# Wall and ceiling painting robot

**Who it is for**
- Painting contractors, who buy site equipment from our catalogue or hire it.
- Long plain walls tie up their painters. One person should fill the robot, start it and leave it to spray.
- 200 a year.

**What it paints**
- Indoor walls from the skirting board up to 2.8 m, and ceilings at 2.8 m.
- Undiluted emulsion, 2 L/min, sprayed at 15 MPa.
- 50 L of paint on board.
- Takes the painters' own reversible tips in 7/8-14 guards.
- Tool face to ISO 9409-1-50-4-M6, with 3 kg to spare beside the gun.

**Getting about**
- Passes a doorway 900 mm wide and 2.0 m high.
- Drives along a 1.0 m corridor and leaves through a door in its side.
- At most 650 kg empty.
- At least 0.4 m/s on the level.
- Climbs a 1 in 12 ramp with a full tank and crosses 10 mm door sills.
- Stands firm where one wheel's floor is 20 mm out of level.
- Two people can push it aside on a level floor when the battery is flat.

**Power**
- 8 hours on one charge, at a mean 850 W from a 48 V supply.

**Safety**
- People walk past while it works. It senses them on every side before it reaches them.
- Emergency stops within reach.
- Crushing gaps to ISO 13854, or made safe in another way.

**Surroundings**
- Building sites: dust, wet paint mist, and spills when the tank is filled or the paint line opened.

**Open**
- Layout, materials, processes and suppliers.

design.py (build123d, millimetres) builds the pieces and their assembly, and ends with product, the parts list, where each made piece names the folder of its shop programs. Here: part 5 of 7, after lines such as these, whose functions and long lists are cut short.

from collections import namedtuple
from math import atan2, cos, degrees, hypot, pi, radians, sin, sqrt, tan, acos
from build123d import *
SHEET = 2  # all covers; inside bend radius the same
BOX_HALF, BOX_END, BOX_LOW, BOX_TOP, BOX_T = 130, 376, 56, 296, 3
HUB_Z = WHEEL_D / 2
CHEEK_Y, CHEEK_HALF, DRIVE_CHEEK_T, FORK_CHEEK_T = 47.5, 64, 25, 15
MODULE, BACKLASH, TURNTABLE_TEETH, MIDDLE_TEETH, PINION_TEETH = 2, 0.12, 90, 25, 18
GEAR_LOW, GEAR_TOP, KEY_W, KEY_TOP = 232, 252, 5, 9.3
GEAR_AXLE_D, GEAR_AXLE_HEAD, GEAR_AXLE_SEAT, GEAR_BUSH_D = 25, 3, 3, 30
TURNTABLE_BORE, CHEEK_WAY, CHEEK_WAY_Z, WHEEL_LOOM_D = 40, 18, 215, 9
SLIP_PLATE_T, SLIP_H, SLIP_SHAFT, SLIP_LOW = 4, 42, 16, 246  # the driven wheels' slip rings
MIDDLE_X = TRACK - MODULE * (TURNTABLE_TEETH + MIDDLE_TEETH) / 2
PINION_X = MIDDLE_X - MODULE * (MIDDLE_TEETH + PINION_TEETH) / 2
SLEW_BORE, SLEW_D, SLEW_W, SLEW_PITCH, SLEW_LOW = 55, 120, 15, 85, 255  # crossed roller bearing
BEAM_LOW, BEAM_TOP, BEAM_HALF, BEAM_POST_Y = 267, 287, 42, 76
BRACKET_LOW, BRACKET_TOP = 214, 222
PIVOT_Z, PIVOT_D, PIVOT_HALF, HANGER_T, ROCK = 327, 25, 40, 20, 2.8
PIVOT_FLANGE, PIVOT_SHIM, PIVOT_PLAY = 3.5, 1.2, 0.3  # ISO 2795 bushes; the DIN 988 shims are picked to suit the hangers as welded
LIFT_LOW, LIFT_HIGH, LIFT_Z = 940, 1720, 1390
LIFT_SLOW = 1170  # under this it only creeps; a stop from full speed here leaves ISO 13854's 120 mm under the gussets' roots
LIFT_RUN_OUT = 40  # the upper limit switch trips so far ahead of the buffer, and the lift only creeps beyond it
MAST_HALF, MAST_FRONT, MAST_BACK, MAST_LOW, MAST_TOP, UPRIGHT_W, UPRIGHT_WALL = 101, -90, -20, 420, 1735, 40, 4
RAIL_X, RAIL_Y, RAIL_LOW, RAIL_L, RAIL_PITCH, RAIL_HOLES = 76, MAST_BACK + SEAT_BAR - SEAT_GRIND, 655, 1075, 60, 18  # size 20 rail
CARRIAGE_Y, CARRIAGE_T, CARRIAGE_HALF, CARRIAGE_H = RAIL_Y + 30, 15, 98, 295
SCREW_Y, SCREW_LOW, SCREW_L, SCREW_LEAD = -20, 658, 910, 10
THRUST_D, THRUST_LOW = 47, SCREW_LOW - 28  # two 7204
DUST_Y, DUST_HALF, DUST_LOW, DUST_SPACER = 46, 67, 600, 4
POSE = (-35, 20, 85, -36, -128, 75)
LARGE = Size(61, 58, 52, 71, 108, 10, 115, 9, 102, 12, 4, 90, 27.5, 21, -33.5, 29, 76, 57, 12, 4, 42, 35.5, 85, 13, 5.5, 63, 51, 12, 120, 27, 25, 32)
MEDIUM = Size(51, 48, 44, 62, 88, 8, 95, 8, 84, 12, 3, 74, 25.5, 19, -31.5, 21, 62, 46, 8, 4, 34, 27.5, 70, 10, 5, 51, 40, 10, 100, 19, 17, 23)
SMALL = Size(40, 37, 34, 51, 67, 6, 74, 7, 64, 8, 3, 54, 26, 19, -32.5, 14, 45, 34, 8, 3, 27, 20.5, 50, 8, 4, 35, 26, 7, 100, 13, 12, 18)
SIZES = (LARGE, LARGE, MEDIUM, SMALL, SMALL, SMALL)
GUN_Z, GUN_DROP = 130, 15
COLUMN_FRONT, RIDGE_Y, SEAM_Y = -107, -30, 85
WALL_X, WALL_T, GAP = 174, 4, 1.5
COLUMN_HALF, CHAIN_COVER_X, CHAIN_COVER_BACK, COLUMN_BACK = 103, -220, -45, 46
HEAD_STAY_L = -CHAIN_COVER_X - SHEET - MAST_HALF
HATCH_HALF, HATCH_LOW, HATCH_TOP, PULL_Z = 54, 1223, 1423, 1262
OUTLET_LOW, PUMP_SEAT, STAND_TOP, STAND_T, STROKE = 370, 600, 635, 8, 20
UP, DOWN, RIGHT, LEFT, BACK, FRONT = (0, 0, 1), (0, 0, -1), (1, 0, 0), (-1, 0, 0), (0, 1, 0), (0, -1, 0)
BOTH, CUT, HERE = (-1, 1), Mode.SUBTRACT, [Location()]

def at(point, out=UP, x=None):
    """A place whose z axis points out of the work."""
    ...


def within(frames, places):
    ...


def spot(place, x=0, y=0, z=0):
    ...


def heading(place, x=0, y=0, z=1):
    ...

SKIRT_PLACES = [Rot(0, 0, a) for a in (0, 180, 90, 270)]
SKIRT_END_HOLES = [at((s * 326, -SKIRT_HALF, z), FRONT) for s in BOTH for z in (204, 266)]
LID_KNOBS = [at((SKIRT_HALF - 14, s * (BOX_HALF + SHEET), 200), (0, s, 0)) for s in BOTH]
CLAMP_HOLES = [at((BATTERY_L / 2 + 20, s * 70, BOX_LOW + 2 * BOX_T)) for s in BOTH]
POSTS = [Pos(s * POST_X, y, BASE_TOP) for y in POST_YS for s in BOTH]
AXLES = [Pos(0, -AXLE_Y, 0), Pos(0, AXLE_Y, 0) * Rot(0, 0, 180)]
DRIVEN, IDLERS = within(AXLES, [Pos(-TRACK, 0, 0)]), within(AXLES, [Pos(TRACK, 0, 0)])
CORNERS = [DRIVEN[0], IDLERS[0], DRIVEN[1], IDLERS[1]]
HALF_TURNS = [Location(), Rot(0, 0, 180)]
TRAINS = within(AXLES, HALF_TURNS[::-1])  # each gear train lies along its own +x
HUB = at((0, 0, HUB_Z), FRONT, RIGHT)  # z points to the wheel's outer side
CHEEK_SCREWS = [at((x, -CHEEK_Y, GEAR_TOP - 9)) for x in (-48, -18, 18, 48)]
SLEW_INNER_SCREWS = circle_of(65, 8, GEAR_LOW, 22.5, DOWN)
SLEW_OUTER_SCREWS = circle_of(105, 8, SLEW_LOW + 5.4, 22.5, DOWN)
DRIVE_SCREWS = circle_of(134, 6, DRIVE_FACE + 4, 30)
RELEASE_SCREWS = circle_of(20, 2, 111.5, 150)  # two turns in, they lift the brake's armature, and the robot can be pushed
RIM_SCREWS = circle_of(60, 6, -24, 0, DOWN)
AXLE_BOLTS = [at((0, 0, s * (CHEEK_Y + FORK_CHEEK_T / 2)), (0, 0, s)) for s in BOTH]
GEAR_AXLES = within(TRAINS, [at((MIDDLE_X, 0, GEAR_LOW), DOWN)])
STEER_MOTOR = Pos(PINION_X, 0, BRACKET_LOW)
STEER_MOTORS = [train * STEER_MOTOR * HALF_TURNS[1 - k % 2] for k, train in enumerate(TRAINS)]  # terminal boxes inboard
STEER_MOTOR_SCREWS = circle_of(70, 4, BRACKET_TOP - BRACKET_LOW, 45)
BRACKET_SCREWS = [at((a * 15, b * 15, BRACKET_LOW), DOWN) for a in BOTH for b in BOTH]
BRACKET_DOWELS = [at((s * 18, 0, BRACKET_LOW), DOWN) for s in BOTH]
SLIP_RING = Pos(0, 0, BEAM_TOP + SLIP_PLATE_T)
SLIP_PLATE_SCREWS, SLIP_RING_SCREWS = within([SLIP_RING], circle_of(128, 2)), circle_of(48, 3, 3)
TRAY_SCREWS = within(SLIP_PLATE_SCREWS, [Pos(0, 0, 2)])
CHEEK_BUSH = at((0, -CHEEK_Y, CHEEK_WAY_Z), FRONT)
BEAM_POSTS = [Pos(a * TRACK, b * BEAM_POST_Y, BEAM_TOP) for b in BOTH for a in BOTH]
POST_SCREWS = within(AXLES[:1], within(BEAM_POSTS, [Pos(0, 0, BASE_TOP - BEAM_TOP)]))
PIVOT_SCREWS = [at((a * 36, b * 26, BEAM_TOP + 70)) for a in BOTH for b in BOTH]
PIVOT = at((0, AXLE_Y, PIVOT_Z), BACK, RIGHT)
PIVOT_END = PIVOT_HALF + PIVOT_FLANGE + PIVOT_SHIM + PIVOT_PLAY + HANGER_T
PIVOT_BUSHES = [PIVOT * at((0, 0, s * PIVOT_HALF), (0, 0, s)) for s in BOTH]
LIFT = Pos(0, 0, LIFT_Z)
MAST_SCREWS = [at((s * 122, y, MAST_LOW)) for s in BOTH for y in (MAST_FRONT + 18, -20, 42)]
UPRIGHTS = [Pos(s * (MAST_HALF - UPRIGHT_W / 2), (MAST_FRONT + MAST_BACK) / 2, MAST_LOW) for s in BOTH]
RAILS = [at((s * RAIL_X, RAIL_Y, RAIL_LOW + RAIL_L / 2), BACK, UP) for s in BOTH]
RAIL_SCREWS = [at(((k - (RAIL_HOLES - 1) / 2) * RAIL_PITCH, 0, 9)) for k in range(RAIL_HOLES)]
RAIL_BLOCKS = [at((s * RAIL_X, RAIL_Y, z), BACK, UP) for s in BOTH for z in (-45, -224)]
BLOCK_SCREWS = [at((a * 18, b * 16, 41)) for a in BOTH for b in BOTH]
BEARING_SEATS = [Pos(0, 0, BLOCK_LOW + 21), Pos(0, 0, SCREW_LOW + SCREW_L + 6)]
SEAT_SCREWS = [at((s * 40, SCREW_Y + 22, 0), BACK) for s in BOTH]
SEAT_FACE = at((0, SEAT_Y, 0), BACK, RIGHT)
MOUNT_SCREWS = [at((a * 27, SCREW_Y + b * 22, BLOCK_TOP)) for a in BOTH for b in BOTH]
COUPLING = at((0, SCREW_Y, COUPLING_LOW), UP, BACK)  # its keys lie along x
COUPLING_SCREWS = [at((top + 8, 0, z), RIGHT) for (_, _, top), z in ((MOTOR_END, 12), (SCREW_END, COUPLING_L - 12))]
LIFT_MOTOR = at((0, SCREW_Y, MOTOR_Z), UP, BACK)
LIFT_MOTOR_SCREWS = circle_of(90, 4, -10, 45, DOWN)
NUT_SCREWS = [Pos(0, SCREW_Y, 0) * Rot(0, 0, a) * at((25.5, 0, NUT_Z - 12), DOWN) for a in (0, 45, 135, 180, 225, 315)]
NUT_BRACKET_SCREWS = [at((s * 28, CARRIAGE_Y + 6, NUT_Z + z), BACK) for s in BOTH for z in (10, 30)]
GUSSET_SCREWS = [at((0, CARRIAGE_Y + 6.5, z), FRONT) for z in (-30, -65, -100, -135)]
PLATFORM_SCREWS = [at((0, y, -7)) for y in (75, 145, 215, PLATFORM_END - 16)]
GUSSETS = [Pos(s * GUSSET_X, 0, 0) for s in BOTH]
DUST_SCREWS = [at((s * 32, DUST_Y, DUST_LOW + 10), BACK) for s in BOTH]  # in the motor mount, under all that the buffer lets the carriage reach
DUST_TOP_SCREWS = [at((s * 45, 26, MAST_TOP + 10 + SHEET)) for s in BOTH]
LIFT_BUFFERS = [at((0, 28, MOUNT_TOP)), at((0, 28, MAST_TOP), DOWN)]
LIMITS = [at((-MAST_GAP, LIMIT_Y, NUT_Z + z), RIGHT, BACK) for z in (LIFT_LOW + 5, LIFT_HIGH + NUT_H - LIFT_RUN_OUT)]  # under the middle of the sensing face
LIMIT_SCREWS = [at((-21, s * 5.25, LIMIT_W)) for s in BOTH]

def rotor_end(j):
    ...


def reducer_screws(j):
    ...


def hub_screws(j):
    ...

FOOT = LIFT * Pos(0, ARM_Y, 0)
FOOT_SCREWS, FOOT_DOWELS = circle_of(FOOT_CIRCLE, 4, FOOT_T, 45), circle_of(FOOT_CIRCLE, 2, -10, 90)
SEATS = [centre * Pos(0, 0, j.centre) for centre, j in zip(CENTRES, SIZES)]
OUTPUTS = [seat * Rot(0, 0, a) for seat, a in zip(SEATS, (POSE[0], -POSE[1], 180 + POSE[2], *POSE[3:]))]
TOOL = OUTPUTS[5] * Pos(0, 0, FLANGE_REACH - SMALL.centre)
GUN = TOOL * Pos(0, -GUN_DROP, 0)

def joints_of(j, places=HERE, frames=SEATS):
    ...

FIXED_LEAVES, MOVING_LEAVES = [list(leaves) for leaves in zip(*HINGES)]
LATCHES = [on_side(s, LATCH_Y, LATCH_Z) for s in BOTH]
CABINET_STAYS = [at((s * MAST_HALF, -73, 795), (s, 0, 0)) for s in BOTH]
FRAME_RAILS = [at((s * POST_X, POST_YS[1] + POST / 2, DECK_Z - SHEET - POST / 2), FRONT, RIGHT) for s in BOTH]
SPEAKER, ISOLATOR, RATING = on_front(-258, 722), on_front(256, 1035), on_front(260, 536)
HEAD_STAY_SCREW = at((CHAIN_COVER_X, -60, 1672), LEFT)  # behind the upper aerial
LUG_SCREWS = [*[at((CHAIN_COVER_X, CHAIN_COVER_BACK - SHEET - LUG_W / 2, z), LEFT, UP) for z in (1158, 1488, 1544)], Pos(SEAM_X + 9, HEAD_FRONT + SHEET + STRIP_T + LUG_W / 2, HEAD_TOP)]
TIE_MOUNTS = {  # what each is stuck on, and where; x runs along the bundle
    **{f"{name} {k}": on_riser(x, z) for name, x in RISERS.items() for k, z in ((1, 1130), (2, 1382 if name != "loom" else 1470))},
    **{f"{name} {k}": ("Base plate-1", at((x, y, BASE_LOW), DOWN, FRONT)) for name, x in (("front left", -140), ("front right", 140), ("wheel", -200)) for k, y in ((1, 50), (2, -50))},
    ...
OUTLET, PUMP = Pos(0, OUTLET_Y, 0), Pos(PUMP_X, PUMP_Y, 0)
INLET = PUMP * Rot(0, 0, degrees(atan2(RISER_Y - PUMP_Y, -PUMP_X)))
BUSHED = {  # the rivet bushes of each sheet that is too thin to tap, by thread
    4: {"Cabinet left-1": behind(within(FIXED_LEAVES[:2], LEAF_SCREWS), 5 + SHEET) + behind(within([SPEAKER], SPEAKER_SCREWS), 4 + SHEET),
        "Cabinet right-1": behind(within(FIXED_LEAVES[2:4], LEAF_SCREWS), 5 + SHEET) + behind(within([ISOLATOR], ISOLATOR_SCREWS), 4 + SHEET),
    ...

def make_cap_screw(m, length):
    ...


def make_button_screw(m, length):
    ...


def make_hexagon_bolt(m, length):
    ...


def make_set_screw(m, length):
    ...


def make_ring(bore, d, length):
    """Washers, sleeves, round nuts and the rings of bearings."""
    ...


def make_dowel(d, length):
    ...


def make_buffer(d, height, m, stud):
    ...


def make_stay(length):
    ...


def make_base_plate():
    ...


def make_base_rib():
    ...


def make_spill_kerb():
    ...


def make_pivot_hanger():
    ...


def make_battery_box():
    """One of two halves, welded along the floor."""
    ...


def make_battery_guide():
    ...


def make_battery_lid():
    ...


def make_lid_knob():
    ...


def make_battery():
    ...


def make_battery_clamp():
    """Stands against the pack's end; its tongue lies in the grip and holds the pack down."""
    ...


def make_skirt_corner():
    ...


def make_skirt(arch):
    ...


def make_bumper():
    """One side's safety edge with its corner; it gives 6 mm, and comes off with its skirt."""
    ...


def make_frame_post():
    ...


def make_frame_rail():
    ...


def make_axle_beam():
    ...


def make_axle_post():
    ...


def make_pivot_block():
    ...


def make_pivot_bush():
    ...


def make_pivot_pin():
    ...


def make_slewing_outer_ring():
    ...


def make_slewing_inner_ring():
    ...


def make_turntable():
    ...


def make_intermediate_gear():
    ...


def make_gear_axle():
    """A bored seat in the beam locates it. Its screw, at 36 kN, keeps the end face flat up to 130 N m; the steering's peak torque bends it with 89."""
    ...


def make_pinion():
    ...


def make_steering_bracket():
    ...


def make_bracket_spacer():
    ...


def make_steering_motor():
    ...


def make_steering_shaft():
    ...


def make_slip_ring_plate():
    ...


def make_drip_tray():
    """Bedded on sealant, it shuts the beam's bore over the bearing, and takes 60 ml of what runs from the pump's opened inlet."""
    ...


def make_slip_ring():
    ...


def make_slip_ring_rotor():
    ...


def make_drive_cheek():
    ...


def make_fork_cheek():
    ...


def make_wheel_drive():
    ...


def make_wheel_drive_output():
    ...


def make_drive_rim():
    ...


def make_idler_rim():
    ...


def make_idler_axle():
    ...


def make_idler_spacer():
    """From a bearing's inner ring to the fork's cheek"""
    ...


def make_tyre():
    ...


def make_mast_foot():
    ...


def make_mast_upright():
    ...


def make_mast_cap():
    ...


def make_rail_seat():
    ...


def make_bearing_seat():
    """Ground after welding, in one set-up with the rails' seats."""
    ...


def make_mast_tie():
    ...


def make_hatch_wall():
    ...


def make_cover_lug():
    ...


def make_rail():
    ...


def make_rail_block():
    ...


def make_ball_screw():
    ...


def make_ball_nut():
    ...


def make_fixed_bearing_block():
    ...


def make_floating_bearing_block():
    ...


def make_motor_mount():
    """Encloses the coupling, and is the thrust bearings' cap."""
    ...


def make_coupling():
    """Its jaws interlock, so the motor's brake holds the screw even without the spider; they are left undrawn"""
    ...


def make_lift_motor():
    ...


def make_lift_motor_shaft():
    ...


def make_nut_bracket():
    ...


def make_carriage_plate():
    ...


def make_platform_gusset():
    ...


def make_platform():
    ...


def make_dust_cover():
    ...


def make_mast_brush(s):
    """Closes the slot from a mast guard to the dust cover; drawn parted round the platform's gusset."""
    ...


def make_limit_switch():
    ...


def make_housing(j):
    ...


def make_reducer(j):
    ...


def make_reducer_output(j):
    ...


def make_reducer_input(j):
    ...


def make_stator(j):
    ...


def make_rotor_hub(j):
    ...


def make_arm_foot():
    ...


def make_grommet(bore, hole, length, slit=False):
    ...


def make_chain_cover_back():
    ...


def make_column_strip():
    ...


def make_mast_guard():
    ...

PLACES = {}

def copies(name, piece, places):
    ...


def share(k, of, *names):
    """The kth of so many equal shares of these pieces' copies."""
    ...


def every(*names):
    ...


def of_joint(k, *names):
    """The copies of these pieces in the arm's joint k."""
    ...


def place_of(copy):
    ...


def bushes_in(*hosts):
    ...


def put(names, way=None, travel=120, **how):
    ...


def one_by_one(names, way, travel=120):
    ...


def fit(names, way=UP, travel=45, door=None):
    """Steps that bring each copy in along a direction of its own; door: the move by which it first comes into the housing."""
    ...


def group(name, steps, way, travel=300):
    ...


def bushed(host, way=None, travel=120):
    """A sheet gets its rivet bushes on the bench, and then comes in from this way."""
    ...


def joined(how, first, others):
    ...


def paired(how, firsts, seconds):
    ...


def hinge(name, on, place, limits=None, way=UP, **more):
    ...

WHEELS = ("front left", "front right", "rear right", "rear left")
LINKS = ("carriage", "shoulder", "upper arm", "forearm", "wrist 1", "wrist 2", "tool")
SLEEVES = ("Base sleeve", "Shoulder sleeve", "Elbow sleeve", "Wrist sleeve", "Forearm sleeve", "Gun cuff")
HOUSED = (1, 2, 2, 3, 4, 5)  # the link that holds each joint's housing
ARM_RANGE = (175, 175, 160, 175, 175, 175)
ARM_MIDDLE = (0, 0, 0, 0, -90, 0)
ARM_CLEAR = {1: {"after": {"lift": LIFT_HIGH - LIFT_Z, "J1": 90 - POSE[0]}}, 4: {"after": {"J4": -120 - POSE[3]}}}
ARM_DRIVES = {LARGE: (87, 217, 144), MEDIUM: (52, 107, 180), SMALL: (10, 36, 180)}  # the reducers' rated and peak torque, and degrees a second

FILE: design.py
def joints():
    found = [hinge("rocker", "chassis", PIVOT, [-ROCK, ROCK], holds_by="load")]  # the floor sets it, so that all four wheels bear
    for k, name in enumerate(WHEELS):
        on = "rocker" if k > 1 else "chassis"
        found += [hinge(f"{name} steering", on, CORNERS[k] * Pos(0, 0, SLEW_LOW), [-135, 135]), hinge(f"{name} wheel", f"{name} steering", Pos(spot(CORNERS[k], z=HUB_Z)), way=BACK),
                  hinge(f"{name} intermediate", on, TRAINS[k] * Pos(MIDDLE_X, 0, GEAR_TOP)), hinge(f"{name} pinion", on, TRAINS[k] * STEER_MOTOR)]
    found += [{"name": "lift", "type": "slide", "on": "chassis", "moves": "carriage", "at": spot(LIFT, y=CARRIAGE_Y), "axis": UP, "range": [LIFT_LOW - LIFT_Z, LIFT_HIGH - LIFT_Z]},
              hinge("ball screw", "chassis", Pos(0, SCREW_Y, SCREW_LOW))]
    for k in range(6):
        now = POSE[k] - ARM_MIDDLE[k]
        found.append(hinge(f"J{k + 1}", LINKS[k], SEATS[k], [-ARM_RANGE[k] - now, ARM_RANGE[k] - now], UP if k else DOWN, moves=LINKS[k + 1], **ARM_CLEAR.get(k, {})))
    found += [hinge(f"J{k + 1} rotor", LINKS[HOUSED[k]], SEATS[k], way=DOWN if k == 1 else UP) for k in range(6)]
    for k, side in enumerate(("left", "right")):
        found += [hinge(f"{side} door", "chassis", MOVING_LEAVES[2 * k], [0, 90], FRONT, after={f"{side} latch": 90}, holds_by="hand"),  # no hinge's friction is counted on
                  hinge(f"{side} latch", f"{side} door", LATCHES[k], [0, 90], (0, 0, BOTH[k]), holds_by=share(k, 2, "Latch case", "Latch barrel"))]
    return found + [hinge("tank lid", "chassis", MOVING_LEAVES[4], [0, 100], FRONT, holds_by="hand"), hinge("hatch", "chassis", MOVING_LEAVES[6], [0, 150], FRONT, holds_by="hand"),
                    hinge("valve", "chassis", place_of("Valve ball-1"), [0, 90], FRONT, holds_by=["Ball valve-1", "Valve ball-1"]),
                    hinge("isolator", "chassis", ISOLATOR, [0, 90], holds_by=["Isolator-1", "Isolator key-1"]),
                    {"name": "pump", "type": "slide", "on": "chassis", "moves": "pump", "at": spot(PUMP, z=PUMP_SEAT), "axis": UP, "range": [-STROKE / 2, STROKE / 2]},
                    {"name": "needle", "type": "slide", "on": "tool", "moves": "needle", "at": spot(GUN, z=GUN_Z), "axis": heading(GUN, z=-1), "range": [0, 2]}]


def joins():
    found = joined("weld", "Base plate-1", every("Base rib", "Spill kerb", "Pivot hanger", "Skirt corner", "Frame post")) + [[*every("Battery box"), "weld"]]  # MAG
    found += paired("weld", every("Battery box") * 2, every("Base rib", "Battery guide"))
    found += paired("weld", every("Frame rail") * 2, every("Frame post"))
    for k, upright in enumerate(every("Mast upright")):
        found += joined("weld", upright, every("Mast foot", "Mast cap", "Bearing seat", "Mast tie", "Hatch wall") + share(k, 2, "Rail seat", "Mast guard", "Cabinet stay"))
    found += joined("weld", "Mast upright-1", every("Column strip", "Chain cover back", "Head stay"))
    found += paired("weld", every("Cover lug"), every("Chain cover back") * 3 + every("Head strip"))
    found += paired("glue", every("Mast brush left", "Mast brush right", "Deck mat", "Outlet filter", "Wrist fuse"), every("Mast guard", "Deck", "Arm end cover", "Medium joint driver"))
    found += joined("weld", "Recess roof-1", every("Recess wall", "Roof post"))
    found += joined("weld", "Cabinet wall left-1", every("Cabinet left", "Recess floor", "Recess roof", "Recess wall"))  # TIG, as all sheet
    found += joined("weld", "Cabinet left-1", every("Hood frame", "Chain well wall")) + joined("weld", "Recess floor-1", every("Sill end", "Recess wall"))
    found += joined("weld", "Cabinet wall right-1", ["Cabinet right-1"]) + joined("weld", "Arm end cover-1", every("Deck", "Door stop", "Scanner niche")) + joined("weld", "Gun flange-1", ["Gun arm-1"])
    found += joined("weld", "Tank back-1", every("Tank shell", "Tank foot", "Tank outlet")) + joined("weld", "Tank shell-1", every("Tank boss"))
    found += paired("glue", every("Bumper"), every("End skirt", "Side skirt"))
    found += paired("press", every("Slip ring bush", "Slip ring bush", "Cheek grommet", "Chain grommet"), every("Turntable gear")[::2] + every("Slip ring rotor", "Drive cheek", "Chain end"))
    found += joined("press", "Pivot block-1", every("Pivot bush")) + paired("press", every("Gear bush"), every("Intermediate gear"))
    found += paired("glue", every("Tyre"), ["Drive rim-1", "Idler rim-1", "Drive rim-2", "Idler rim-2"])
    for k in range(2):
        found += joined("press", f"Idler rim-{k + 1}", share(k, 2, "Wheel bearing outer ring")) + joined("press", f"Idler axle-{k + 1}", share(k, 2, "Wheel bearing inner ring"))
        found += joined("press", f"Bracket spacer-{k + 1}", share(k, 2, "Bracket dowel"))
    found += [["Floating bearing inner ring-1", "Ball screw-1", "press"], ["Floating bearing outer ring-1", "Floating bearing block-1", "press"], ["Tool dowel-1", "Tool flange-1", "press"],
              ["Hatch pull-1", "Hatch-1", "snap"]] + joined("press", "Platform-1", every("Arm foot dowel"))
    found += paired("press", every("Hose grommet"), ["Upper arm clamp-1", "Forearm clamp-1"]) + joined("press", "Pump grommet-1", every("Base plate", "Pump cylinder"))
    found += joined("clamp", "Suction hose-1", every("Hose clip")) + joined("press", "Suction hose-1", every("Ball valve", "Inlet elbow"))  # pushed over barbed tails
    found += paired("glue", every("Work lamp lens"), every("Work lamp")) + paired("glue", every("Tie mount"), [host for host, _ in TIE_MOUNTS.values()])
    for k, name in enumerate(("Chain arch sleeve", "Chain leg sleeve"), 1):
        found += joined("tie", f"Sleeve strap-{k}", every(name)) + joined("glue", f"Chain end-{k}", every(name))  # taped tight against paint mist
    found += paired("sew", every("Chain arch sleeve"), every("Chain leg sleeve")[::-1]) + joined("snap", "Energy chain-1", every("Chain end"))
    for k in range(6):
        found += joined("glue", *of_joint(k, "housing"), of_joint(k, "stator", "joint seal")) + joined("glue", *of_joint(k, "rotor hub"), of_joint(k, "rotor"))
        found += [[*of_joint(k, "cable tube", "output flange"), "glue"], [*of_joint(k, "tube bearing", "spider"), "press"]]
        found += [[*of_joint(k, "tube bush", "cable tube"), "press"], [*of_joint(k, "bus grommet", "joint driver"), "glue"]]
    for name in SLEEVES:
        found += paired("sew", every(f"{name} left"), every(f"{name} right"))
    for side in ("left", "right"):  # the hems lie on self-adhesive hook and loop tape, and peel off
        found += paired("glue", every(*[f"{name} {side}" for name in SLEEVES]), every("Large housing", "Medium housing", "Small housing", "Forearm", "Tool flange"))
    found += joined("glue", "Upper arm-1", every("Upper arm sleeve"))  # hook and loop tape too
    found += paired("clamp", every("Upper arm clamp", "Forearm clamp"), every("Upper arm sleeve", "Forearm sleeve right", "Forearm sleeve left"))
    found += [[rivet, "Cabinet right-1", "stake"] for rivet in every("Rivet")]
    found += [[bush, host, "press"] for sheets in BUSHED.values() for host in sheets for bush in bushes_in(host)]  # and its shank is flared flush
    found += [[*every(name), "sew"] for name in ("Upper arm sleeve", "Chain arch sleeve", "Chain leg sleeve")]
    return found


def axle_steps(a):
    mine = lambda *names: share(a, 2, *names)
    steps = put(mine("Axle beam")) + mounts_on(*mine("Axle beam"))
    for k in (2 * a, 2 * a + 1):
        steps += put(share(k, 4, "Slewing bearing outer ring", "Slewing bearing inner ring"), DOWN)
    steps += fit(mine("Outer ring screw"))
    steps += group(f"drive fork {a + 1}", put(share(2 * a, 4, "Turntable gear")) + put(mine("Drive cheek"), DOWN) + fit(mine("Drive cheek screw", "Slip ring bush", "Cheek grommet")), DOWN)
    steps += group(f"idler fork {a + 1}", put(share(2 * a + 1, 4, "Turntable gear")) + put(mine("Fork cheek"), DOWN) + fit(mine("Fork cheek screw")), DOWN)
    steps += fit(mine("Inner ring screw")) + fit(mine("Wheel drive", "Wheel drive output"), travel=120) + fit(mine("Wheel drive screw, thread lock", "Brake release screw"))
    steps += fit(mine("Slip ring plate", "Drip tray")) + fit(mine("Slip ring plate screw", "Drip tray screw")) + fit(mine("Slip ring", "Slip ring rotor"), travel=60) + fit(mine("Slip ring screw"))
    out = heading(AXLES[a] * HUB)
    steps += group(f"drive wheel {a + 1}", put(mine("Drive rim")) + put(share(2 * a, 4, "Tyre"), out), -out, 90) + fit(mine("Rim screw, thread lock"))
    steps += group(f"idler wheel {a + 1}", put(mine("Idler rim")) + put(share(2 * a + 1, 4, "Tyre"), out) + fit(share(2 * a, 4, "Wheel bearing outer ring", "Wheel bearing inner ring"))
                   + put(mine("Idler axle"), -out) + fit(share(2 * a + 1, 4, "Wheel bearing outer ring", "Wheel bearing inner ring")) + fit(mine("Idler spacer")), DOWN) + fit(mine("Axle bolt"))
    for k in (2 * a, 2 * a + 1):
        steps += group(f"intermediate {k + 1}", put(share(k, 4, "Intermediate gear")) + put(share(k, 4, "Gear bush"), UP) + fit(share(k, 4, "Gear axle")), DOWN, 60)
    motors = put(mine("Steering bracket")) + put(mine("Steering motor", "Steering motor shaft"), DOWN) + fit(mine("Steering motor screw"))
    motors += fit(mine("Steering pinion")) + fit(mine("Pinion washer")) + fit(mine("Pinion screw, thread lock"))
    spacer = put(mine("Bracket spacer")) + put(mine("Bracket dowel")[::2], DOWN) + put(mine("Bracket dowel")[1::2], UP)
    return steps + fit(mine("Gear axle screw"), travel=60) + group(f"bracket spacer {a + 1}", spacer, DOWN) + group(f"steering motors {a + 1}", motors, DOWN) + fit(mine("Bracket screw"), travel=80)


def lift_steps():
    steps = put("Mast foot-1") + put(every("Mast upright"), UP) + put(every("Bearing seat", "Mast tie"), BACK) + put(every("Rail seat", "Hatch wall"), BACK) + put("Mast cap-1", UP)
    steps += put("Column strip-1", FRONT) + put(["Chain cover back-1", "Mast guard-1"], LEFT) + put("Mast guard-2", RIGHT) + fit(every("Cabinet stay", "Head stay")) + fit(every("Cover lug")[:3])
    steps += mounts_on("Chain cover back-1") + mounts_on("Mast upright-1") + fit(["Back-off button-1"]) + fit(["Ring nut M22-7"])
    covered = [copy for copy in every("Rail screw") if any((place_of(copy).position - runner.position).length < 46 for runner in PLACES["Rail block"])]
    steps += put(every("Lift rail", "Rail block"), BACK) + fit([copy for copy in every("Rail screw") if copy not in covered])
    steps += put(covered, BACK, 45, aside={copy: (0, 0, RAIL_PITCH) for copy in every("Rail block")}) + put(every("Limit switch"), BACK) + fit(every("Limit switch screw"))
    screw = put(every("Ball screw", "Ball nut")) + put("Nut bracket-1", UP, 500) + fit(every("Ball nut screw"))
    screw += group("fixed bearing", put("Fixed bearing block-1") + put(every("Thrust bearing outer ring", "Thrust bearing inner ring"), DOWN), DOWN) + put("Bearing lock nut-1", DOWN)
    screw += group("floating bearing", put("Floating bearing block-1") + put(every("Floating bearing outer ring", "Floating bearing inner ring"), UP), UP)
    screw += put("Lift coupling-1", DOWN) + fit(["Coupling set screw-2"]) + put("Motor mount-1", DOWN) + fit(every("Motor mount screw"), travel=60) + fit(["Lift buffer-1"])
    carriage = put("Carriage plate-1") + put(every("Platform gusset"), BACK) + fit(every("Gusset screw")) + put("Platform-1", UP) + fit(every("Platform screw", "Arm foot dowel"))
    steps += group("screw drive", screw, BACK) + fit(every("Bearing block screw"), travel=80) + fit(["Lift buffer-2"])
    steps += put(every("Lift motor", "Lift motor shaft"), DOWN, 200) + fit(every("Lift motor screw"), travel=160) + fit(["Coupling set screw-1"], travel=60)
    steps += group("carriage", carriage, BACK) + fit(every("Rail block screw", "Nut bracket screw, thread lock"))
    steps += put(every("Dust cover spacer"), BACK) + put("Dust cover-1", UP, 1200) + fit(every("Dust cover top screw")) + fit(every("Dust cover screw"), travel=60)
    steps += [step for s, brush in zip(BOTH, every("Mast brush left", "Mast brush right")) for step in put(brush, path=[(0, 10, 0), (s * 150, 0, 0)])]
    return steps + put("Chain bracket-1", LEFT) + fit(every("Chain bracket screw, thread lock")) + put("Chain end-2", UP) + fit(share(1, 2, "Chain end screw"))


def joint_steps(k):
    mine = lambda *names: of_joint(k, *names)
    out = heading(SEATS[k])
    gear = put(mine("reducer", "reducer output", "wave generator")) + put(mine("rotor hub"), -out) + fit(mine("hub screw")) + put(mine("rotor"), -out)
    steps = put(mine("housing")) + put(mine("stator"), out) + group(f"J{k + 1} gear", gear, out, 150) + fit(mine("reducer screw")) + put(mine("joint seal"), out)
    steps += group(f"J{k + 1} flange", put(mine("output flange")) + put(mine("cable tube"), out, 150), out, 150) + fit(mine("output screw"))
    steps += put(mine("brake", "brake disc"), -out) + one_by_one(mine("motor encoder ring", "output encoder ring"), -out) + fit(mine("ring set screw"), travel=19, door=-out * 80)
    steps += put(mine("spider spacer"), -out) + group(f"J{k + 1} spider", put(mine("spider")) + put(mine("tube bearing"), -out), -out, 120)
    steps += put(mine("joint driver"), -out) + fit(mine("driver screw", "bus grommet", "tube bush"))
    return steps + fit(every("Wrist fuse") if SIZES[k] is MEDIUM else [])


def arm_steps():
    joint = lambda k, way: group(f"J{k + 1}", joint_steps(k), heading(SEATS[k], *way), 60)
    sockets = lambda k: fit(of_joint(k, "socket screw"), travel=12)
    steps = joint_steps(0) + joint(1, DOWN) + sockets(1) + fit(["Upper arm-1"]) + fit(every("Shoulder link screw"), travel=12)
    steps += joint(2, LEFT) + fit(every("Elbow link screw"), travel=12) + fit(["Forearm-1"]) + sockets(2) + joint(3, LEFT) + fit(every("Wrist link screw"), travel=12)
    steps += joint(4, LEFT) + sockets(3) + joint(5, LEFT) + sockets(4) + fit(["Tool flange-1"]) + sockets(5) + fit(["Tool dowel-1"])
    return steps


def sleeve_steps():
    steps = [step for k in range(6) for step in fit(of_joint(k, "joint cap"), DOWN, 12) + fit(of_joint(k, "cap screw"), travel=10)]
    steps += group("gun bracket", put("Gun flange-1") + fit(["Gun arm-1"]), heading(TOOL), 60) + fit(every("Tool screw"))
    steps += fit(every("Spray gun", "Gun needle"), FRONT) + fit(every("Gun screw", "Tip guard")) + fit(["Distance sensor-1"], BACK) + fit(every("Sensor screw"))
    for name in ("Base sleeve", "Shoulder sleeve", "Elbow sleeve", "Forearm sleeve", "Wrist sleeve", "Gun cuff"):
        steps += put(every(f"{name} left"), in_place="tied") + put(every(f"{name} right"), in_place="tied")  # sewn beforehand and wrapped on
    steps += [step for copy in every("Upper arm sleeve") for step in put(copy, in_place="tied")]
    return steps + fit(every("Upper arm clamp", "Forearm clamp"), BACK) + fit(every("Clamp screw"), travel=25)


def hinge_steps(*numbers):
    return [step for k in numbers for step in put(share(k, 7, "Hinge fixed leaf", "Hinge moving leaf"), heading(MOVING_LEAVES[k]), 30) + fit(share(k, 7, "Fixed leaf screw", "Moving leaf screw"), travel=12)]


def mounts_on(host, travel=30):
    return fit([f"Tie mount-{k}" for k, (on, _) in enumerate(TIE_MOUNTS.values(), 1) if on == host], travel=travel)


def chassis_steps():
    steps = put("Base plate-1") + put(every("Base rib", "Pivot hanger", "Skirt corner"), DOWN) + bushed("Battery box-1", DOWN) + bushed("Battery box-2", DOWN)
    steps += put(every("Battery guide"), LEFT, 750) + put(every("Frame post", "Spill kerb"), UP) + put(every("Frame rail"), UP) + mounts_on("Frame post-1") + mounts_on("Frame post-4")
    mounts = mounts_on("Base plate-1")[0]["put"]
    over_box = [copy for copy in mounts if abs(place_of(copy).position.Y) < BOX_HALF]
    steps += fit(over_box + ["Inlet filter-1"], travel=150, door=(-700, 0, 0)) + fit(every("Inlet filter screw"), travel=150, door=(-700, 0, 0)) + fit([copy for copy in mounts if copy not in over_box])
    steps += put(every("Axle post"), DOWN) + group("front axle", axle_steps(0), DOWN) + fit(every("Axle post screw"), travel=130)
    pivot = group("pivot block", put("Pivot block-1") + fit(every("Pivot bush")) + fit(every("Pivot shim")), UP) + fit(every("Pivot block screw", "Rocker buffer"), travel=100)
    steps += group("rear axle", axle_steps(1) + pivot, DOWN) + put("Pivot pin-1", BACK, 150) + put("Pivot washer-1", FRONT, 20) + fit(["Pivot screw, thread lock-1"], travel=20)
    return steps + fit(["Fan-1"]) + fit(every("Fan screw"))


def cabinet_steps():
    left = put("Cabinet wall left-1") + bushed("Recess floor-1", LEFT) + put("Recess wall-1", LEFT) + bushed("Recess roof-1", LEFT) + put("Roof post-1", DOWN) + put("Sill end-1", FRONT)
    left += group("left cabinet shell", bushed("Cabinet left-1") + bushed("Hood frame-1", (1, 1, 0)) + put("Chain well wall-1", RIGHT), (0, -1, 0.3))
    low = [copy for copy in every("Wall unit screw") if place_of(copy).position.Z < 700]
    left += put("Lidar-1", path=[(0, 0, 62), (0, 200, 0)]) + fit(every("Lidar screw"), travel=12)
    left += fit(every("Inertial sensor", "Arm controller"), travel=5, door=(0, 400, 0)) + fit(low, travel=115, door=(0, 400, 0)) + fit(["Speaker-1"]) + fit(every("Speaker screw"))
    left += fit(every("Converter", "Fuse block", "Computer", "Safety relay", "Board standoff"), travel=300)
    left += fit([copy for copy in every("Wall unit screw") if copy not in low] + every("IO board"), travel=300) + fit(every("Board screw"), travel=300)
    right = put("Cabinet wall right-1") + bushed("Cabinet right-1", RIGHT) + fit(every("Isolator", "Isolator key", "Rating plate"), travel=70)
    right += fit(["Key tether-1"]) + fit(every("Isolator screw", "Rivet")) + fit(["Filter manifold-1"], travel=250) + fit(every("Manifold screw"), travel=250)
    steps = []
    for k, (side, inside) in enumerate((("left", left), ("right", right))):
        inside += fit(share(k, 2, "Stop legend disc")) + fit(share(k, 2, "Emergency stop button", "Emergency stop mushroom"), travel=60)
        inside += fit([f"Ring nut M22-{k + 1}"], travel=50, door=(BOTH[k] * 200, 0, 0)) + mounts_on(f"Cabinet wall {side}-1")
        steps += group(f"{side} cabinet", inside, UP)
    return steps + fit(every("Cabinet screw")) + fit(["Roof post screw-1"], travel=300, door=(-200, 0, 0))

def paint_steps():
    tank = put("Tank shell-1") + fit(every("Tank boss")) + bushed("Tank back-1", BACK, 300) + put(every("Tank foot", "Tank outlet"), DOWN)
    steps = [{"group": "tank", "steps": tank}] + put("@tank", path=[(0, 0, 32), (0, -350, 0)]) + fit(every("Tank washer"), travel=20) + fit(every("Tank screw"), travel=32)
    steps += fit(every("Bonded seal M12")[:2], travel=250) + fit(every("Return fitting", "Level sensor"), travel=250)
    steps += put("Pump stand-1", RIGHT, 200) + fit(every("Pump stand screw"))
    pump = put(every("Pump drive", "Pump cylinder", "Pump piston rod", "Throat packing", "Piston packing", "Foot valve ball")) + fit(every("Cylinder screw"))
    pump += fit(["Bonded seal M12-3"]) + fit(["Outlet fitting-1"])
    steps += [{"group": "pump", "steps": pump}] + put("@pump", path=[(0, 0, 35), (250, 0, 0)]) + fit(every("Pump screw"), travel=25)
    steps += put("Pump grommet-1", path=[(0, 0, -35), (250, 0, 0)]) + put("Bonded seal M24-1", DOWN) + put("Bonded seal M24-2", path=[(0, 0, -16), (250, 0, 0)])
    steps += put(every("Ball valve", "Valve ball"), DOWN) + put("Inlet elbow-1", path=[(0, 0, -16), (250, 0, 0)])
    return steps + fit(["Hose clip-1"], DOWN) + fit(["Hose clip-2"], travel=25, door=heading(INLET, 0, 250, 0)) + put("Suction hose-1", in_place="threaded")


def cover_steps():
    head = put("Head right-1") + fit(every("Work lamp", "Work lamp lens", "Camera", "Twin lamp", "Twin lamp lens")) + fit(every("Ring nut M48", "Twin lamp screw") + ["Ring nut M12-3"], travel=15)
    head += group("head strip", put("Head strip-1") + put("Cover lug-4", BACK), BACK) + fit(share(1, 2, "Head screw") + ["Cover lug screw-4"])
    head += put("Head left-1", LEFT) + fit(share(0, 2, "Head screw") + every("Aerial")) + fit(every("Ring nut M12")[:2], travel=15)
    steps = group("head", head + put("Chain end-1", UP) + fit(share(0, 2, "Chain end screw")), FRONT) + fit(every("Column screw")[6:] + ["Head stay screw-1", "Cover lug screw-3"])
    steps += [step for copy in every("Chain grommet", "Hose grommet") for step in put(copy, in_place="opened")]  # round the hose, once its ends are through the eyes
    steps += put("Energy chain-1", UP, 60) + [step for copy in every("Chain leg sleeve", "Chain arch sleeve", "Sleeve strap") for step in put(copy, in_place="tied")]
    steps += group("chain cover", put("Chain cover-1") + fit(every("Signal lamp", "Reset button", "Start button")) + fit(every("Ring nut M22")[2:6]), FRONT)
    steps += bushed("Column cover-1", FRONT) + fit(every("Column screw")[:6] + every("Cover lug screw")[:2], travel=12)
    steps += group("hatch", bushed("Hatch-1") + put("Hatch pull-1", FRONT) + put("Magnetic catch-1", BACK) + fit(every("Catch screw")), FRONT) + hinge_steps(6)
    steps += group("tank lid", bushed("Tank lid-1") + fit(["Lid grip-1"]) + fit(every("Lid grip screw")), UP, 60) + hinge_steps(4, 5)
    steps += put(every("Lidar hood", "Sill"), (-1, -1, 0)) + fit(every("Hood screw"))
    for k, side in enumerate(("left", "right")):
        door = bushed(f"Door {side}-1") + fit(share(k, 2, "Latch case", "Latch barrel")) + fit(share(k, 2, "Latch screw")) + fit(share(k, 2, "Latch cam"), DOWN) + fit(share(k, 2, "Cam screw"))
        steps += group(f"{side} door", door, heading(LATCHES[k])) + hinge_steps(2 * k, 2 * k + 1)
    cover = put("Arm end cover-1") + fit(every("Door stop"), DOWN) + put("Scanner niche-1", FRONT) + put("Deck-1", UP) + put("Deck mat-1", UP) + fit(["Outlet filter-1"], DOWN)
    cover += mounts_on("Arm end cover-1") + put("Rear lidar-1", BACK) + fit(every("Rear lidar screw"))
    steps += group("arm end cover", cover, BACK, 450) + fit(every("Deck screw"))
    steps += fit(every("Battery lid"), RIGHT) + fit(every("Lid knob"), travel=10) + fit(every("End skirt", "Side skirt"), FRONT) + fit(every("Skirt screw"))
    return steps + fit(every("Bumper"), FRONT)


def order():
    """Every screw of the axles, the lift, the arm and the pump goes in with medium thread lock."""
    steps = chassis_steps() + cabinet_steps() + paint_steps() + [{"group": "lift", "steps": lift_steps()}] + put("@lift", path=[(0, 0, 32), (0, 500, 0)])
    steps += fit(every("Mast screw")) + fit(every("Stay screw"), travel=200) + fit(every("Contactor", "Main fuse")) + fit(every("Base unit screw"))
    steps += put("Battery-1", LEFT, 750) + fit(every("Battery clamp"), RIGHT)
    for k in range(2):
        steps += fit(share(k, 2, "Battery clamp screw"), door=(-BOTH[k] * 150, 0, 0))
    panel = put("Drive panel-1") + fit(every("Servo drive", "Distribution strip")) + fit(every("Panel unit screw")) + mounts_on("Drive panel-1")
    steps += [{"group": "drive panel", "steps": panel}] + put("@drive panel", path=[(0, 10, 0), (700, 0, 0)]) + fit(every("Drive panel screw")[:2], door=(-150, 0, 0)) + fit(every("Drive panel screw")[2:], door=(150, 0, 0))
    steps += fit(["Arm foot-1"]) + fit(every("Arm foot screw")) + group("arm", arm_steps(), UP, 60) + fit(of_joint(0, "socket screw"), travel=12) + sleeve_steps()
    return steps + fit(every("Hose P-clip", "Cable P-clip"), travel=20) + fit(every("Clip screw"), travel=20) + cover_steps()


def drives():
    drive = lambda joint, by, rated, peak, speed, brake=False: {"joint": joint, "by": by, "rated": rated, "peak": peak, "speed": speed, "brake": brake}
    # steering: 0.64 N m x 30 x 5 at 75%; wheels: 1.6 N m x 50 at 90%; lift: 2.4 N m on a 10 mm lead at 88%
    found = [drive(f"{name} steering", share(k, 4, "Steering motor", "Steering motor shaft"), 70, 160, 90) for k, name in enumerate(WHEELS)]
    found += [drive(f"{name} wheel", share(k, 2, "Wheel drive", "Wheel drive output"), 70, 160, 290, True) for k, name in enumerate(WHEELS[::2])]
    found += [drive(f"J{k + 1}", of_joint(k, "stator", "rotor"), *ARM_DRIVES[j], True) for k, j in enumerate(SIZES)]
    return found + [drive("lift", every("Lift motor", "Lift motor shaft"), 1300, 3500, 500, True), drive("pump", every("Pump drive", "Pump piston rod"), 3840, 6000, 220),
                    drive("needle", every("Spray gun", "Gun needle"), 60, 120, 100)]


def couples():
    found = [{"follows": "ball screw", "drive": "lift", "ratio": -360 / SCREW_LEAD, "between": ["Ball screw-1", "Ball nut-1"], "unit": True}]
    for k, name in enumerate(WHEELS):
        found += [{"follows": f"{name} intermediate", "drive": f"{name} steering", "ratio": -TURNTABLE_TEETH / MIDDLE_TEETH, "between": share(k, 4, "Intermediate gear", "Turntable gear")},
                  {"follows": f"{name} pinion", "drive": f"{name} intermediate", "ratio": -MIDDLE_TEETH / PINION_TEETH, "between": share(k, 4, "Steering pinion", "Intermediate gear")}]
    return found + [{"follows": f"J{k + 1} rotor", "drive": f"J{k + 1}", "ratio": -j.ratio, "between": of_joint(k, "wave generator", "reducer output"), "unit": True} for k, j in enumerate(SIZES)]


def show():
    arm = lambda *angles: {f"J{k + 1}": angle - POSE[k] for k, angle in enumerate(angles)}
    steer = lambda angle: {f"{name} steering": angle for name in WHEELS}
    low, high, stroke = LIFT_SLOW - LIFT_Z, LIFT_HIGH - LIFT_RUN_OUT - LIFT_Z, STROKE / 2
    return [{"move": arm(-15, 25, 80, -75, -75, 90), "seconds": 1},
            {"move": {"needle": 2, "pump": -stroke}, "seconds": 0.2},
            {"move": {"lift": low, "pump": stroke, **arm(-15, 45, 95, -60, -75, 90)}, "seconds": 1.4},
            {"move": {"needle": 0, "roll": 300}, "seconds": 1},
            {"move": {"needle": 2}, "seconds": 0.2},
            {"move": {"lift": high, "pump": -stroke, **arm(-15, 15, 45, -110, -75, 90)}, "seconds": 1.6},
            {"move": {"pump": stroke, **arm(0, 0, 25, -75, -90, 0)}, "seconds": 0.8},
            {"move": {"needle": 0, "pump": 0, "lift": 0, **arm(*POSE), **steer(90)}, "seconds": 1.3}]


if __name__ == "__main__":
    assembly = Compound(children=[
        *copies("Base plate", make_base_plate(), HERE),  # Base plate
        *copies("Base rib", make_base_rib(), HALF_TURNS),  # Base rib
        *copies("Spill kerb", make_spill_kerb(), HERE),  # Spill kerb
        *copies("Pivot hanger", make_pivot_hanger(), [PIVOT * Pos(0, 0, s * (PIVOT_END - HANGER_T / 2)) for s in BOTH]),  # Pivot hanger
        *copies("Battery box", make_battery_box(), HALF_TURNS),  # Battery box
        *copies("Battery guide", make_battery_guide(), HALF_TURNS),  # Battery guide
        *copies("Skirt corner", make_skirt_corner(), SKIRT_PLACES),  # Skirt corner
        *copies("Frame post", make_frame_post(), POSTS),  # Frame post
        *copies("Frame rail", make_frame_rail(), FRAME_RAILS),  # Frame rail
        *copies("Battery", make_battery(), [Pos(0, 0, BOX_LOW + BOX_T)]),  # Battery
        *copies("Battery clamp", make_battery_clamp(), HALF_TURNS),  # Battery clamp
        *copies("Battery clamp screw", make_button_screw(5, 10), within(HALF_TURNS, CLAMP_HOLES)),  # Battery clamp screw
        *copies("Battery lid", make_battery_lid(), HALF_TURNS),  # Battery lid
        *copies("Lid knob", make_lid_knob(), within(HALF_TURNS, LID_KNOBS)),  # Lid knob
        *copies("End skirt", make_skirt(False), SKIRT_PLACES[:2]),  # End skirt
        *copies("Side skirt", make_skirt(True), SKIRT_PLACES[2:]),  # Side skirt
        *copies("Skirt screw", make_button_screw(5, 10), within(SKIRT_PLACES, SKIRT_END_HOLES)),  # Skirt screw
        *copies("Bumper", make_bumper(), SKIRT_PLACES),  # Bumper
        *copies("Axle beam", make_axle_beam(), AXLES),  # Axle beam
        *copies("Axle post", make_axle_post(), within(AXLES[:1], BEAM_POSTS)),  # Axle post
        *copies("Axle post screw", make_cap_screw(10, 130), POST_SCREWS),  # Axle post screw
        *copies("Pivot block", make_pivot_block(), AXLES[1:]),  # Pivot block
        *copies("Pivot block screw", make_cap_screw(10, 90), within(AXLES[1:], PIVOT_SCREWS)),  # Pivot block screw
        *copies("Pivot bush", make_pivot_bush(), PIVOT_BUSHES),  # Pivot bush
        *copies("Pivot shim", make_ring(PIVOT_D + 0.1, 35, PIVOT_SHIM), within(PIVOT_BUSHES, [Pos(0, 0, PIVOT_FLANGE)])),  # Pivot shim
        *copies("Pivot pin", make_pivot_pin(), [PIVOT]),  # Pivot pin
        *copies("Pivot washer", make_ring(10.5, 30, 2.5), [PIVOT * Pos(0, 0, -PIVOT_END - 2.5)]),  # Pivot washer
        *copies("Pivot screw, thread lock", make_cap_screw(10, 16), [PIVOT * at((0, 0, -PIVOT_END - 2.5), DOWN)]),  # Pivot screw, thread lock
        *copies("Rocker buffer", make_buffer(40, 80.5, 10, 15), within(AXLES[1:], BEAM_POSTS[:2])),  # Rocker buffer
        *copies("Slewing bearing outer ring", make_slewing_outer_ring(), CORNERS),  # Slewing bearing outer ring
        *copies("Slewing bearing inner ring", make_slewing_inner_ring(), CORNERS),  # Slewing bearing inner ring
        *copies("Outer ring screw", make_cap_screw(5, 20), within(CORNERS, SLEW_OUTER_SCREWS)),  # Outer ring screw
        *copies("Inner ring screw", make_cap_screw(5, 35), within(CORNERS, SLEW_INNER_SCREWS)),  # Inner ring screw
        *copies("Turntable gear", make_turntable(), CORNERS),  # Turntable gear
        *copies("Intermediate gear", make_intermediate_gear(), within(TRAINS, [Pos(MIDDLE_X, 0, 0) * Rot(0, 0, 180)])),  # Intermediate gear
        *copies("Gear bush", make_ring(GEAR_AXLE_D, GEAR_BUSH_D + 0.04, 30), within(TRAINS, [Pos(MIDDLE_X, 0, GEAR_LOW + 2.5)])),  # Gear bush
        *copies("Gear axle", make_gear_axle(), GEAR_AXLES),  # Gear axle
        *copies("Gear axle screw", make_cap_screw(10, 55), within(GEAR_AXLES, [Pos(0, 0, GEAR_AXLE_HEAD)])),  # Gear axle screw
        *copies("Steering pinion", make_pinion(), within(TRAINS, [Pos(PINION_X, 0, GEAR_LOW) * Rot(0, 0, 180 / PINION_TEETH)])),  # Steering pinion
        *copies("Pinion washer", make_ring(5.3, 20, 1.5), within(TRAINS, [Pos(PINION_X, 0, GEAR_TOP)])),  # Pinion washer
        *copies("Pinion screw, thread lock", make_cap_screw(5, 12), within(TRAINS, [Pos(PINION_X, 0, GEAR_TOP + 1.5)])),  # Pinion screw, thread lock
        *copies("Steering bracket", make_steering_bracket(), AXLES),  # Steering bracket
        *copies("Bracket spacer", make_bracket_spacer(), AXLES),  # Bracket spacer
        *copies("Bracket dowel", make_dowel(6, 20), within(within(AXLES, BRACKET_DOWELS), [Pos(0, 0, BRACKET_LOW - top) for top in (BRACKET_TOP + 13, BEAM_LOW + 7)])),  # Bracket dowel
        *copies("Bracket screw", make_cap_screw(8, 70), within(AXLES, BRACKET_SCREWS)),  # Bracket screw
        *copies("Steering motor", make_steering_motor(), STEER_MOTORS),  # Steering motor
        *copies("Steering motor shaft", make_steering_shaft(), within(TRAINS, [STEER_MOTOR * Rot(0, 0, 180 / PINION_TEETH)])),  # Steering motor shaft
        *copies("Steering motor screw", make_cap_screw(5, 16), within(within(TRAINS, [STEER_MOTOR]), STEER_MOTOR_SCREWS)),  # Steering motor screw
        *copies("Drive cheek", make_drive_cheek(), within(DRIVEN, [HUB])),  # Drive cheek
        *copies("Fork cheek", make_fork_cheek(), within(within(IDLERS, HALF_TURNS), [HUB])),  # Fork cheek
        *copies("Drive cheek screw", make_cap_screw(8, 25), within(DRIVEN, CHEEK_SCREWS)),  # Drive cheek screw
        *copies("Fork cheek screw", make_cap_screw(8, 25), within(within(IDLERS, HALF_TURNS), CHEEK_SCREWS)),  # Fork cheek screw
        *copies("Wheel drive", make_wheel_drive(), within(DRIVEN, [HUB])),  # Wheel drive
        *copies("Wheel drive output", make_wheel_drive_output(), within(DRIVEN, [HUB])),  # Wheel drive output
        *copies("Brake release screw", make_set_screw(4, 10), within(within(DRIVEN, [HUB]), RELEASE_SCREWS)),  # Brake release screw
        *copies("Wheel drive screw, thread lock", make_cap_screw(6, 20), within(within(DRIVEN, [HUB]), DRIVE_SCREWS)),  # Wheel drive screw, thread lock
        *copies("Slip ring plate", make_slip_ring_plate(), DRIVEN),  # Slip ring plate
        *copies("Slip ring plate screw", make_cap_screw(5, 12), within(DRIVEN, SLIP_PLATE_SCREWS)),  # Slip ring plate screw
        *copies("Drip tray", make_drip_tray(), IDLERS),  # Drip tray
        *copies("Drip tray screw", make_cap_screw(5, 16), within(IDLERS, TRAY_SCREWS)),  # Drip tray screw
        *copies("Slip ring", make_slip_ring(), within(DRIVEN, [SLIP_RING])),  # Slip ring
        *copies("Slip ring rotor", make_slip_ring_rotor(), DRIVEN),  # Slip ring rotor
        *copies("Slip ring screw", make_button_screw(4, 8), within(within(DRIVEN, [SLIP_RING]), SLIP_RING_SCREWS)),  # Slip ring screw
        *copies("Slip ring bush", make_grommet(SLIP_SHAFT - 0.4, TURNTABLE_BORE, 12), within(DRIVEN, [Pos(0, 0, SLEW_LOW - 2)])),  # Slip ring bush
        *copies("Cheek grommet", make_grommet(WHEEL_LOOM_D, CHEEK_WAY, DRIVE_CHEEK_T, True), within(DRIVEN, [CHEEK_BUSH])),  # Cheek grommet
        *copies("Drive rim", make_drive_rim(), within(DRIVEN, [HUB])),  # Drive rim
        *copies("Rim screw, thread lock", make_cap_screw(8, 18), within(within(DRIVEN, [HUB]), RIM_SCREWS)),  # Rim screw, thread lock
        *copies("Idler rim", make_idler_rim(), within(IDLERS, [HUB])),  # Idler rim
        *copies("Idler axle", make_idler_axle(), within(IDLERS, [HUB])),  # Idler axle
        *copies("Wheel bearing outer ring", make_ring(28.7, 47, 14), within(within(IDLERS, HALF_TURNS), [HUB * Pos(0, 0, 10)])),  # Wheel bearing outer ring
        *copies("Wheel bearing inner ring", make_ring(20, 28.6, 14), within(within(IDLERS, HALF_TURNS), [HUB * Pos(0, 0, 10)])),  # Wheel bearing inner ring
        *copies("Idler spacer", make_idler_spacer(), within(within(IDLERS, HALF_TURNS), [HUB])),  # Idler spacer
        *copies("Axle bolt", make_hexagon_bolt(12, 30), within(within(IDLERS, [HUB]), AXLE_BOLTS)),  # Axle bolt
        *copies("Tyre", make_tyre(), within(CORNERS, [HUB])),  # Tyre
        *copies("Mast foot", make_mast_foot(), HERE),  # Mast foot
        *copies("Mast upright", make_mast_upright(), UPRIGHTS),  # Mast upright
        *copies("Mast cap", make_mast_cap(), HERE),  # Mast cap
        *copies("Rail seat", make_rail_seat(), RAILS),  # Rail seat
        *copies("Bearing seat", make_bearing_seat(), within(BEARING_SEATS, [SEAT_FACE])),  # Bearing seat
        *copies("Mast tie", make_mast_tie(), [Pos(0, COLUMN_FRONT + 14, z) for z in (930, HATCH_LOW - 2)]),  # Mast tie
        *copies("Hatch wall", make_hatch_wall(), HERE),  # Hatch wall
        *copies("Mast guard", make_mast_guard(), [Pos(x, 0, 0) for x in (-COLUMN_HALF, MAST_HALF)]),  # Mast guard
        *copies("Column strip", make_column_strip(), HERE),  # Column strip
        *copies("Chain cover back", make_chain_cover_back(), HERE),  # Chain cover back
        *copies("Cabinet stay", make_stay(WALL_X - MAST_HALF), CABINET_STAYS),  # Cabinet stay
        *copies("Head stay", make_stay(HEAD_STAY_L), [HEAD_STAY_SCREW * Pos(0, 0, -SHEET - HEAD_STAY_L)]),  # Head stay
        *copies("Cover lug", make_cover_lug(), LUG_SCREWS),  # Cover lug
        *copies("Mast screw", make_cap_screw(12, 40), MAST_SCREWS),  # Mast screw
        *copies("Lift rail", make_rail(), RAILS),  # Lift rail
        *copies("Rail block", make_rail_block(), within([LIFT], RAIL_BLOCKS)),  # Rail block
        *copies("Rail screw", make_cap_screw(5, 18), within(RAILS, RAIL_SCREWS)),  # Rail screw
        *copies("Rail block screw", make_cap_screw(5, 16), within(within([LIFT], RAIL_BLOCKS), BLOCK_SCREWS)),  # Rail block screw
        *copies("Ball screw", make_ball_screw(), [at((0, SCREW_Y, SCREW_LOW), UP, BACK)]),  # Ball screw
        *copies("Ball nut", make_ball_nut(), [LIFT]),  # Ball nut
        *copies("Ball nut screw", make_cap_screw(6, 25), within([LIFT], NUT_SCREWS)),  # Ball nut screw
        *copies("Nut bracket", make_nut_bracket(), [LIFT]),  # Nut bracket
        *copies("Nut bracket screw, thread lock", make_cap_screw(8, 16), within([LIFT], NUT_BRACKET_SCREWS)),  # Nut bracket screw, thread lock
        *copies("Fixed bearing block", make_fixed_bearing_block(), HERE),  # Fixed bearing block
        *copies("Floating bearing block", make_floating_bearing_block(), BEARING_SEATS[1:]),  # Floating bearing block
        *copies("Bearing block screw", make_cap_screw(8, 65), within(BEARING_SEATS, SEAT_SCREWS)),  # Bearing block screw
        *copies("Thrust bearing outer ring", make_ring(33.1, THRUST_D, 28), [Pos(0, SCREW_Y, THRUST_LOW)]),  # Thrust bearing outer ring
        *copies("Thrust bearing inner ring", make_ring(20, 33, 28), [Pos(0, SCREW_Y, THRUST_LOW)]),  # Thrust bearing inner ring
        *copies("Floating bearing outer ring", make_ring(27.1, 42, 12), [Pos(0, SCREW_Y, SCREW_LOW + SCREW_L)]),  # Floating bearing outer ring
        *copies("Floating bearing inner ring", make_ring(19.98, 27, 12), [Pos(0, SCREW_Y, SCREW_LOW + SCREW_L)]),  # Floating bearing inner ring
        *copies("Bearing lock nut", make_ring(20, 32, 10), [Pos(0, SCREW_Y, THRUST_LOW - 10)]),  # Bearing lock nut
        *copies("Motor mount", make_motor_mount(), HERE),  # Motor mount
        *copies("Motor mount screw", make_cap_screw(6, 45), MOUNT_SCREWS),  # Motor mount screw
        *copies("Lift motor", make_lift_motor(), [LIFT_MOTOR]),  # Lift motor
        *copies("Lift motor shaft", make_lift_motor_shaft(), [LIFT_MOTOR]),  # Lift motor shaft
        *copies("Lift motor screw", make_cap_screw(6, 25), within([LIFT_MOTOR], LIFT_MOTOR_SCREWS)),  # Lift motor screw
        *copies("Lift coupling", make_coupling(), [COUPLING]),  # Lift coupling
        *copies("Coupling set screw", make_set_screw(5, 8), within([COUPLING], COUPLING_SCREWS)),  # Coupling set screw
        *copies("Lift buffer", make_buffer(20, 15, 6, 8), LIFT_BUFFERS),  # Lift buffer
        *copies("Limit switch", make_limit_switch(), LIMITS),  # Limit switch
        *copies("Limit switch screw", make_cap_screw(3, 25), within(LIMITS, LIMIT_SCREWS)),  # Limit switch screw
        *copies("Carriage plate", make_carriage_plate(), [LIFT]),  # Carriage plate
        *copies("Platform gusset", make_platform_gusset(), within([LIFT], GUSSETS)),  # Platform gusset
        *copies("Gusset screw", make_cap_screw(6, 20), within(within([LIFT], GUSSETS), GUSSET_SCREWS)),  # Gusset screw
        *copies("Platform", make_platform(), [LIFT]),  # Platform
        *copies("Platform screw", make_cap_screw(6, 20), within(within([LIFT], GUSSETS), PLATFORM_SCREWS)),  # Platform screw
        *copies("Dust cover", make_dust_cover(), HERE),  # Dust cover
        *copies("Dust cover spacer", make_ring(5.3, 10, DUST_SPACER), within(DUST_SCREWS, [Pos(0, 0, -SHEET - DUST_SPACER)])),  # Dust cover spacer
        *copies("Dust cover screw", make_cap_screw(5, 16), DUST_SCREWS),  # Dust cover screw
        *copies("Mast brush left", make_mast_brush(-1), HERE),  # Mast brush left
        *copies("Mast brush right", make_mast_brush(1), HERE),  # Mast brush right
        *copies("Dust cover top screw", make_button_screw(5, 10), DUST_TOP_SCREWS),  # Dust cover top screw
        *copies("Arm foot", make_arm_foot(), [FOOT]),  # Arm foot
        *copies("Arm foot screw", make_cap_screw(8, 25), within([FOOT], FOOT_SCREWS)),  # Arm foot screw
        *copies("Arm foot dowel", make_dowel(6, 20), within([FOOT], FOOT_DOWELS)),  # Arm foot dowel
        *copies("Large housing", make_housing(LARGE), joints_of(LARGE)),  # Large housing
        *copies("Medium housing", make_housing(MEDIUM), joints_of(MEDIUM)),  # Medium housing
        *copies("Small housing", make_housing(SMALL), joints_of(SMALL)),  # Small housing
        *copies("Large reducer", make_reducer(LARGE), joints_of(LARGE)),  # Large reducer
        *copies("Medium reducer", make_reducer(MEDIUM), joints_of(MEDIUM)),  # Medium reducer
        *copies("Small reducer", make_reducer(SMALL), joints_of(SMALL)),  # Small reducer
        *copies("Large reducer output", make_reducer_output(LARGE), joints_of(LARGE, frames=OUTPUTS)),  # Large reducer output
        *copies("Medium reducer output", make_reducer_output(MEDIUM), joints_of(MEDIUM, frames=OUTPUTS)),  # Medium reducer output
        *copies("Small reducer output", make_reducer_output(SMALL), joints_of(SMALL, frames=OUTPUTS)),  # Small reducer output
        *copies("Large wave generator", make_reducer_input(LARGE), joints_of(LARGE)),  # Large wave generator
        *copies("Medium wave generator", make_reducer_input(MEDIUM), joints_of(MEDIUM)),  # Medium wave generator
        *copies("Small wave generator", make_reducer_input(SMALL), joints_of(SMALL)),  # Small wave generator
        *copies("Large reducer screw", make_cap_screw(4, 16), joints_of(LARGE, reducer_screws(LARGE))),  # Large reducer screw
        *copies("Medium reducer screw", make_cap_screw(3, 14), joints_of(MEDIUM, reducer_screws(MEDIUM))),  # Medium reducer screw
        *copies("Small reducer screw", make_cap_screw(3, 14), joints_of(SMALL, reducer_screws(SMALL))),  # Small reducer screw
        *copies("Large stator", make_stator(LARGE), joints_of(LARGE)),  # Large stator
        *copies("Medium stator", make_stator(MEDIUM), joints_of(MEDIUM)),  # Medium stator
        *copies("Small stator", make_stator(SMALL), joints_of(SMALL)),  # Small stator
        *copies("Large rotor", make_ring(LARGE.hub, LARGE.gap - 1.2, LARGE.stack + 4), joints_of(LARGE, [Pos(0, 0, rotor_end(LARGE))])),  # Large rotor
        *copies("Medium rotor", make_ring(MEDIUM.hub, MEDIUM.gap - 1.2, MEDIUM.stack + 4), joints_of(MEDIUM, [Pos(0, 0, rotor_end(MEDIUM))])),  # Medium rotor
        *copies("Small rotor", make_ring(SMALL.hub, SMALL.gap - 1.2, SMALL.stack + 4), joints_of(SMALL, [Pos(0, 0, rotor_end(SMALL))])),  # Small rotor
        *copies("Large rotor hub", make_rotor_hub(LARGE), joints_of(LARGE)),  # Large rotor hub
        *copies("Medium rotor hub", make_rotor_hub(MEDIUM), joints_of(MEDIUM)),  # Medium rotor hub
        *copies("Small rotor hub", make_rotor_hub(SMALL), joints_of(SMALL)),  # Small rotor hub
        *copies("Large hub screw", make_cap_screw(3, 8), joints_of(LARGE, hub_screws(LARGE))),  # Large hub screw
        *copies("Medium hub screw", make_cap_screw(3, 8), joints_of(MEDIUM, hub_screws(MEDIUM))),  # Medium hub screw
        *copies("Small hub screw", make_cap_screw(3, 30), joints_of(SMALL, hub_screws(SMALL))),  # Small hub screw
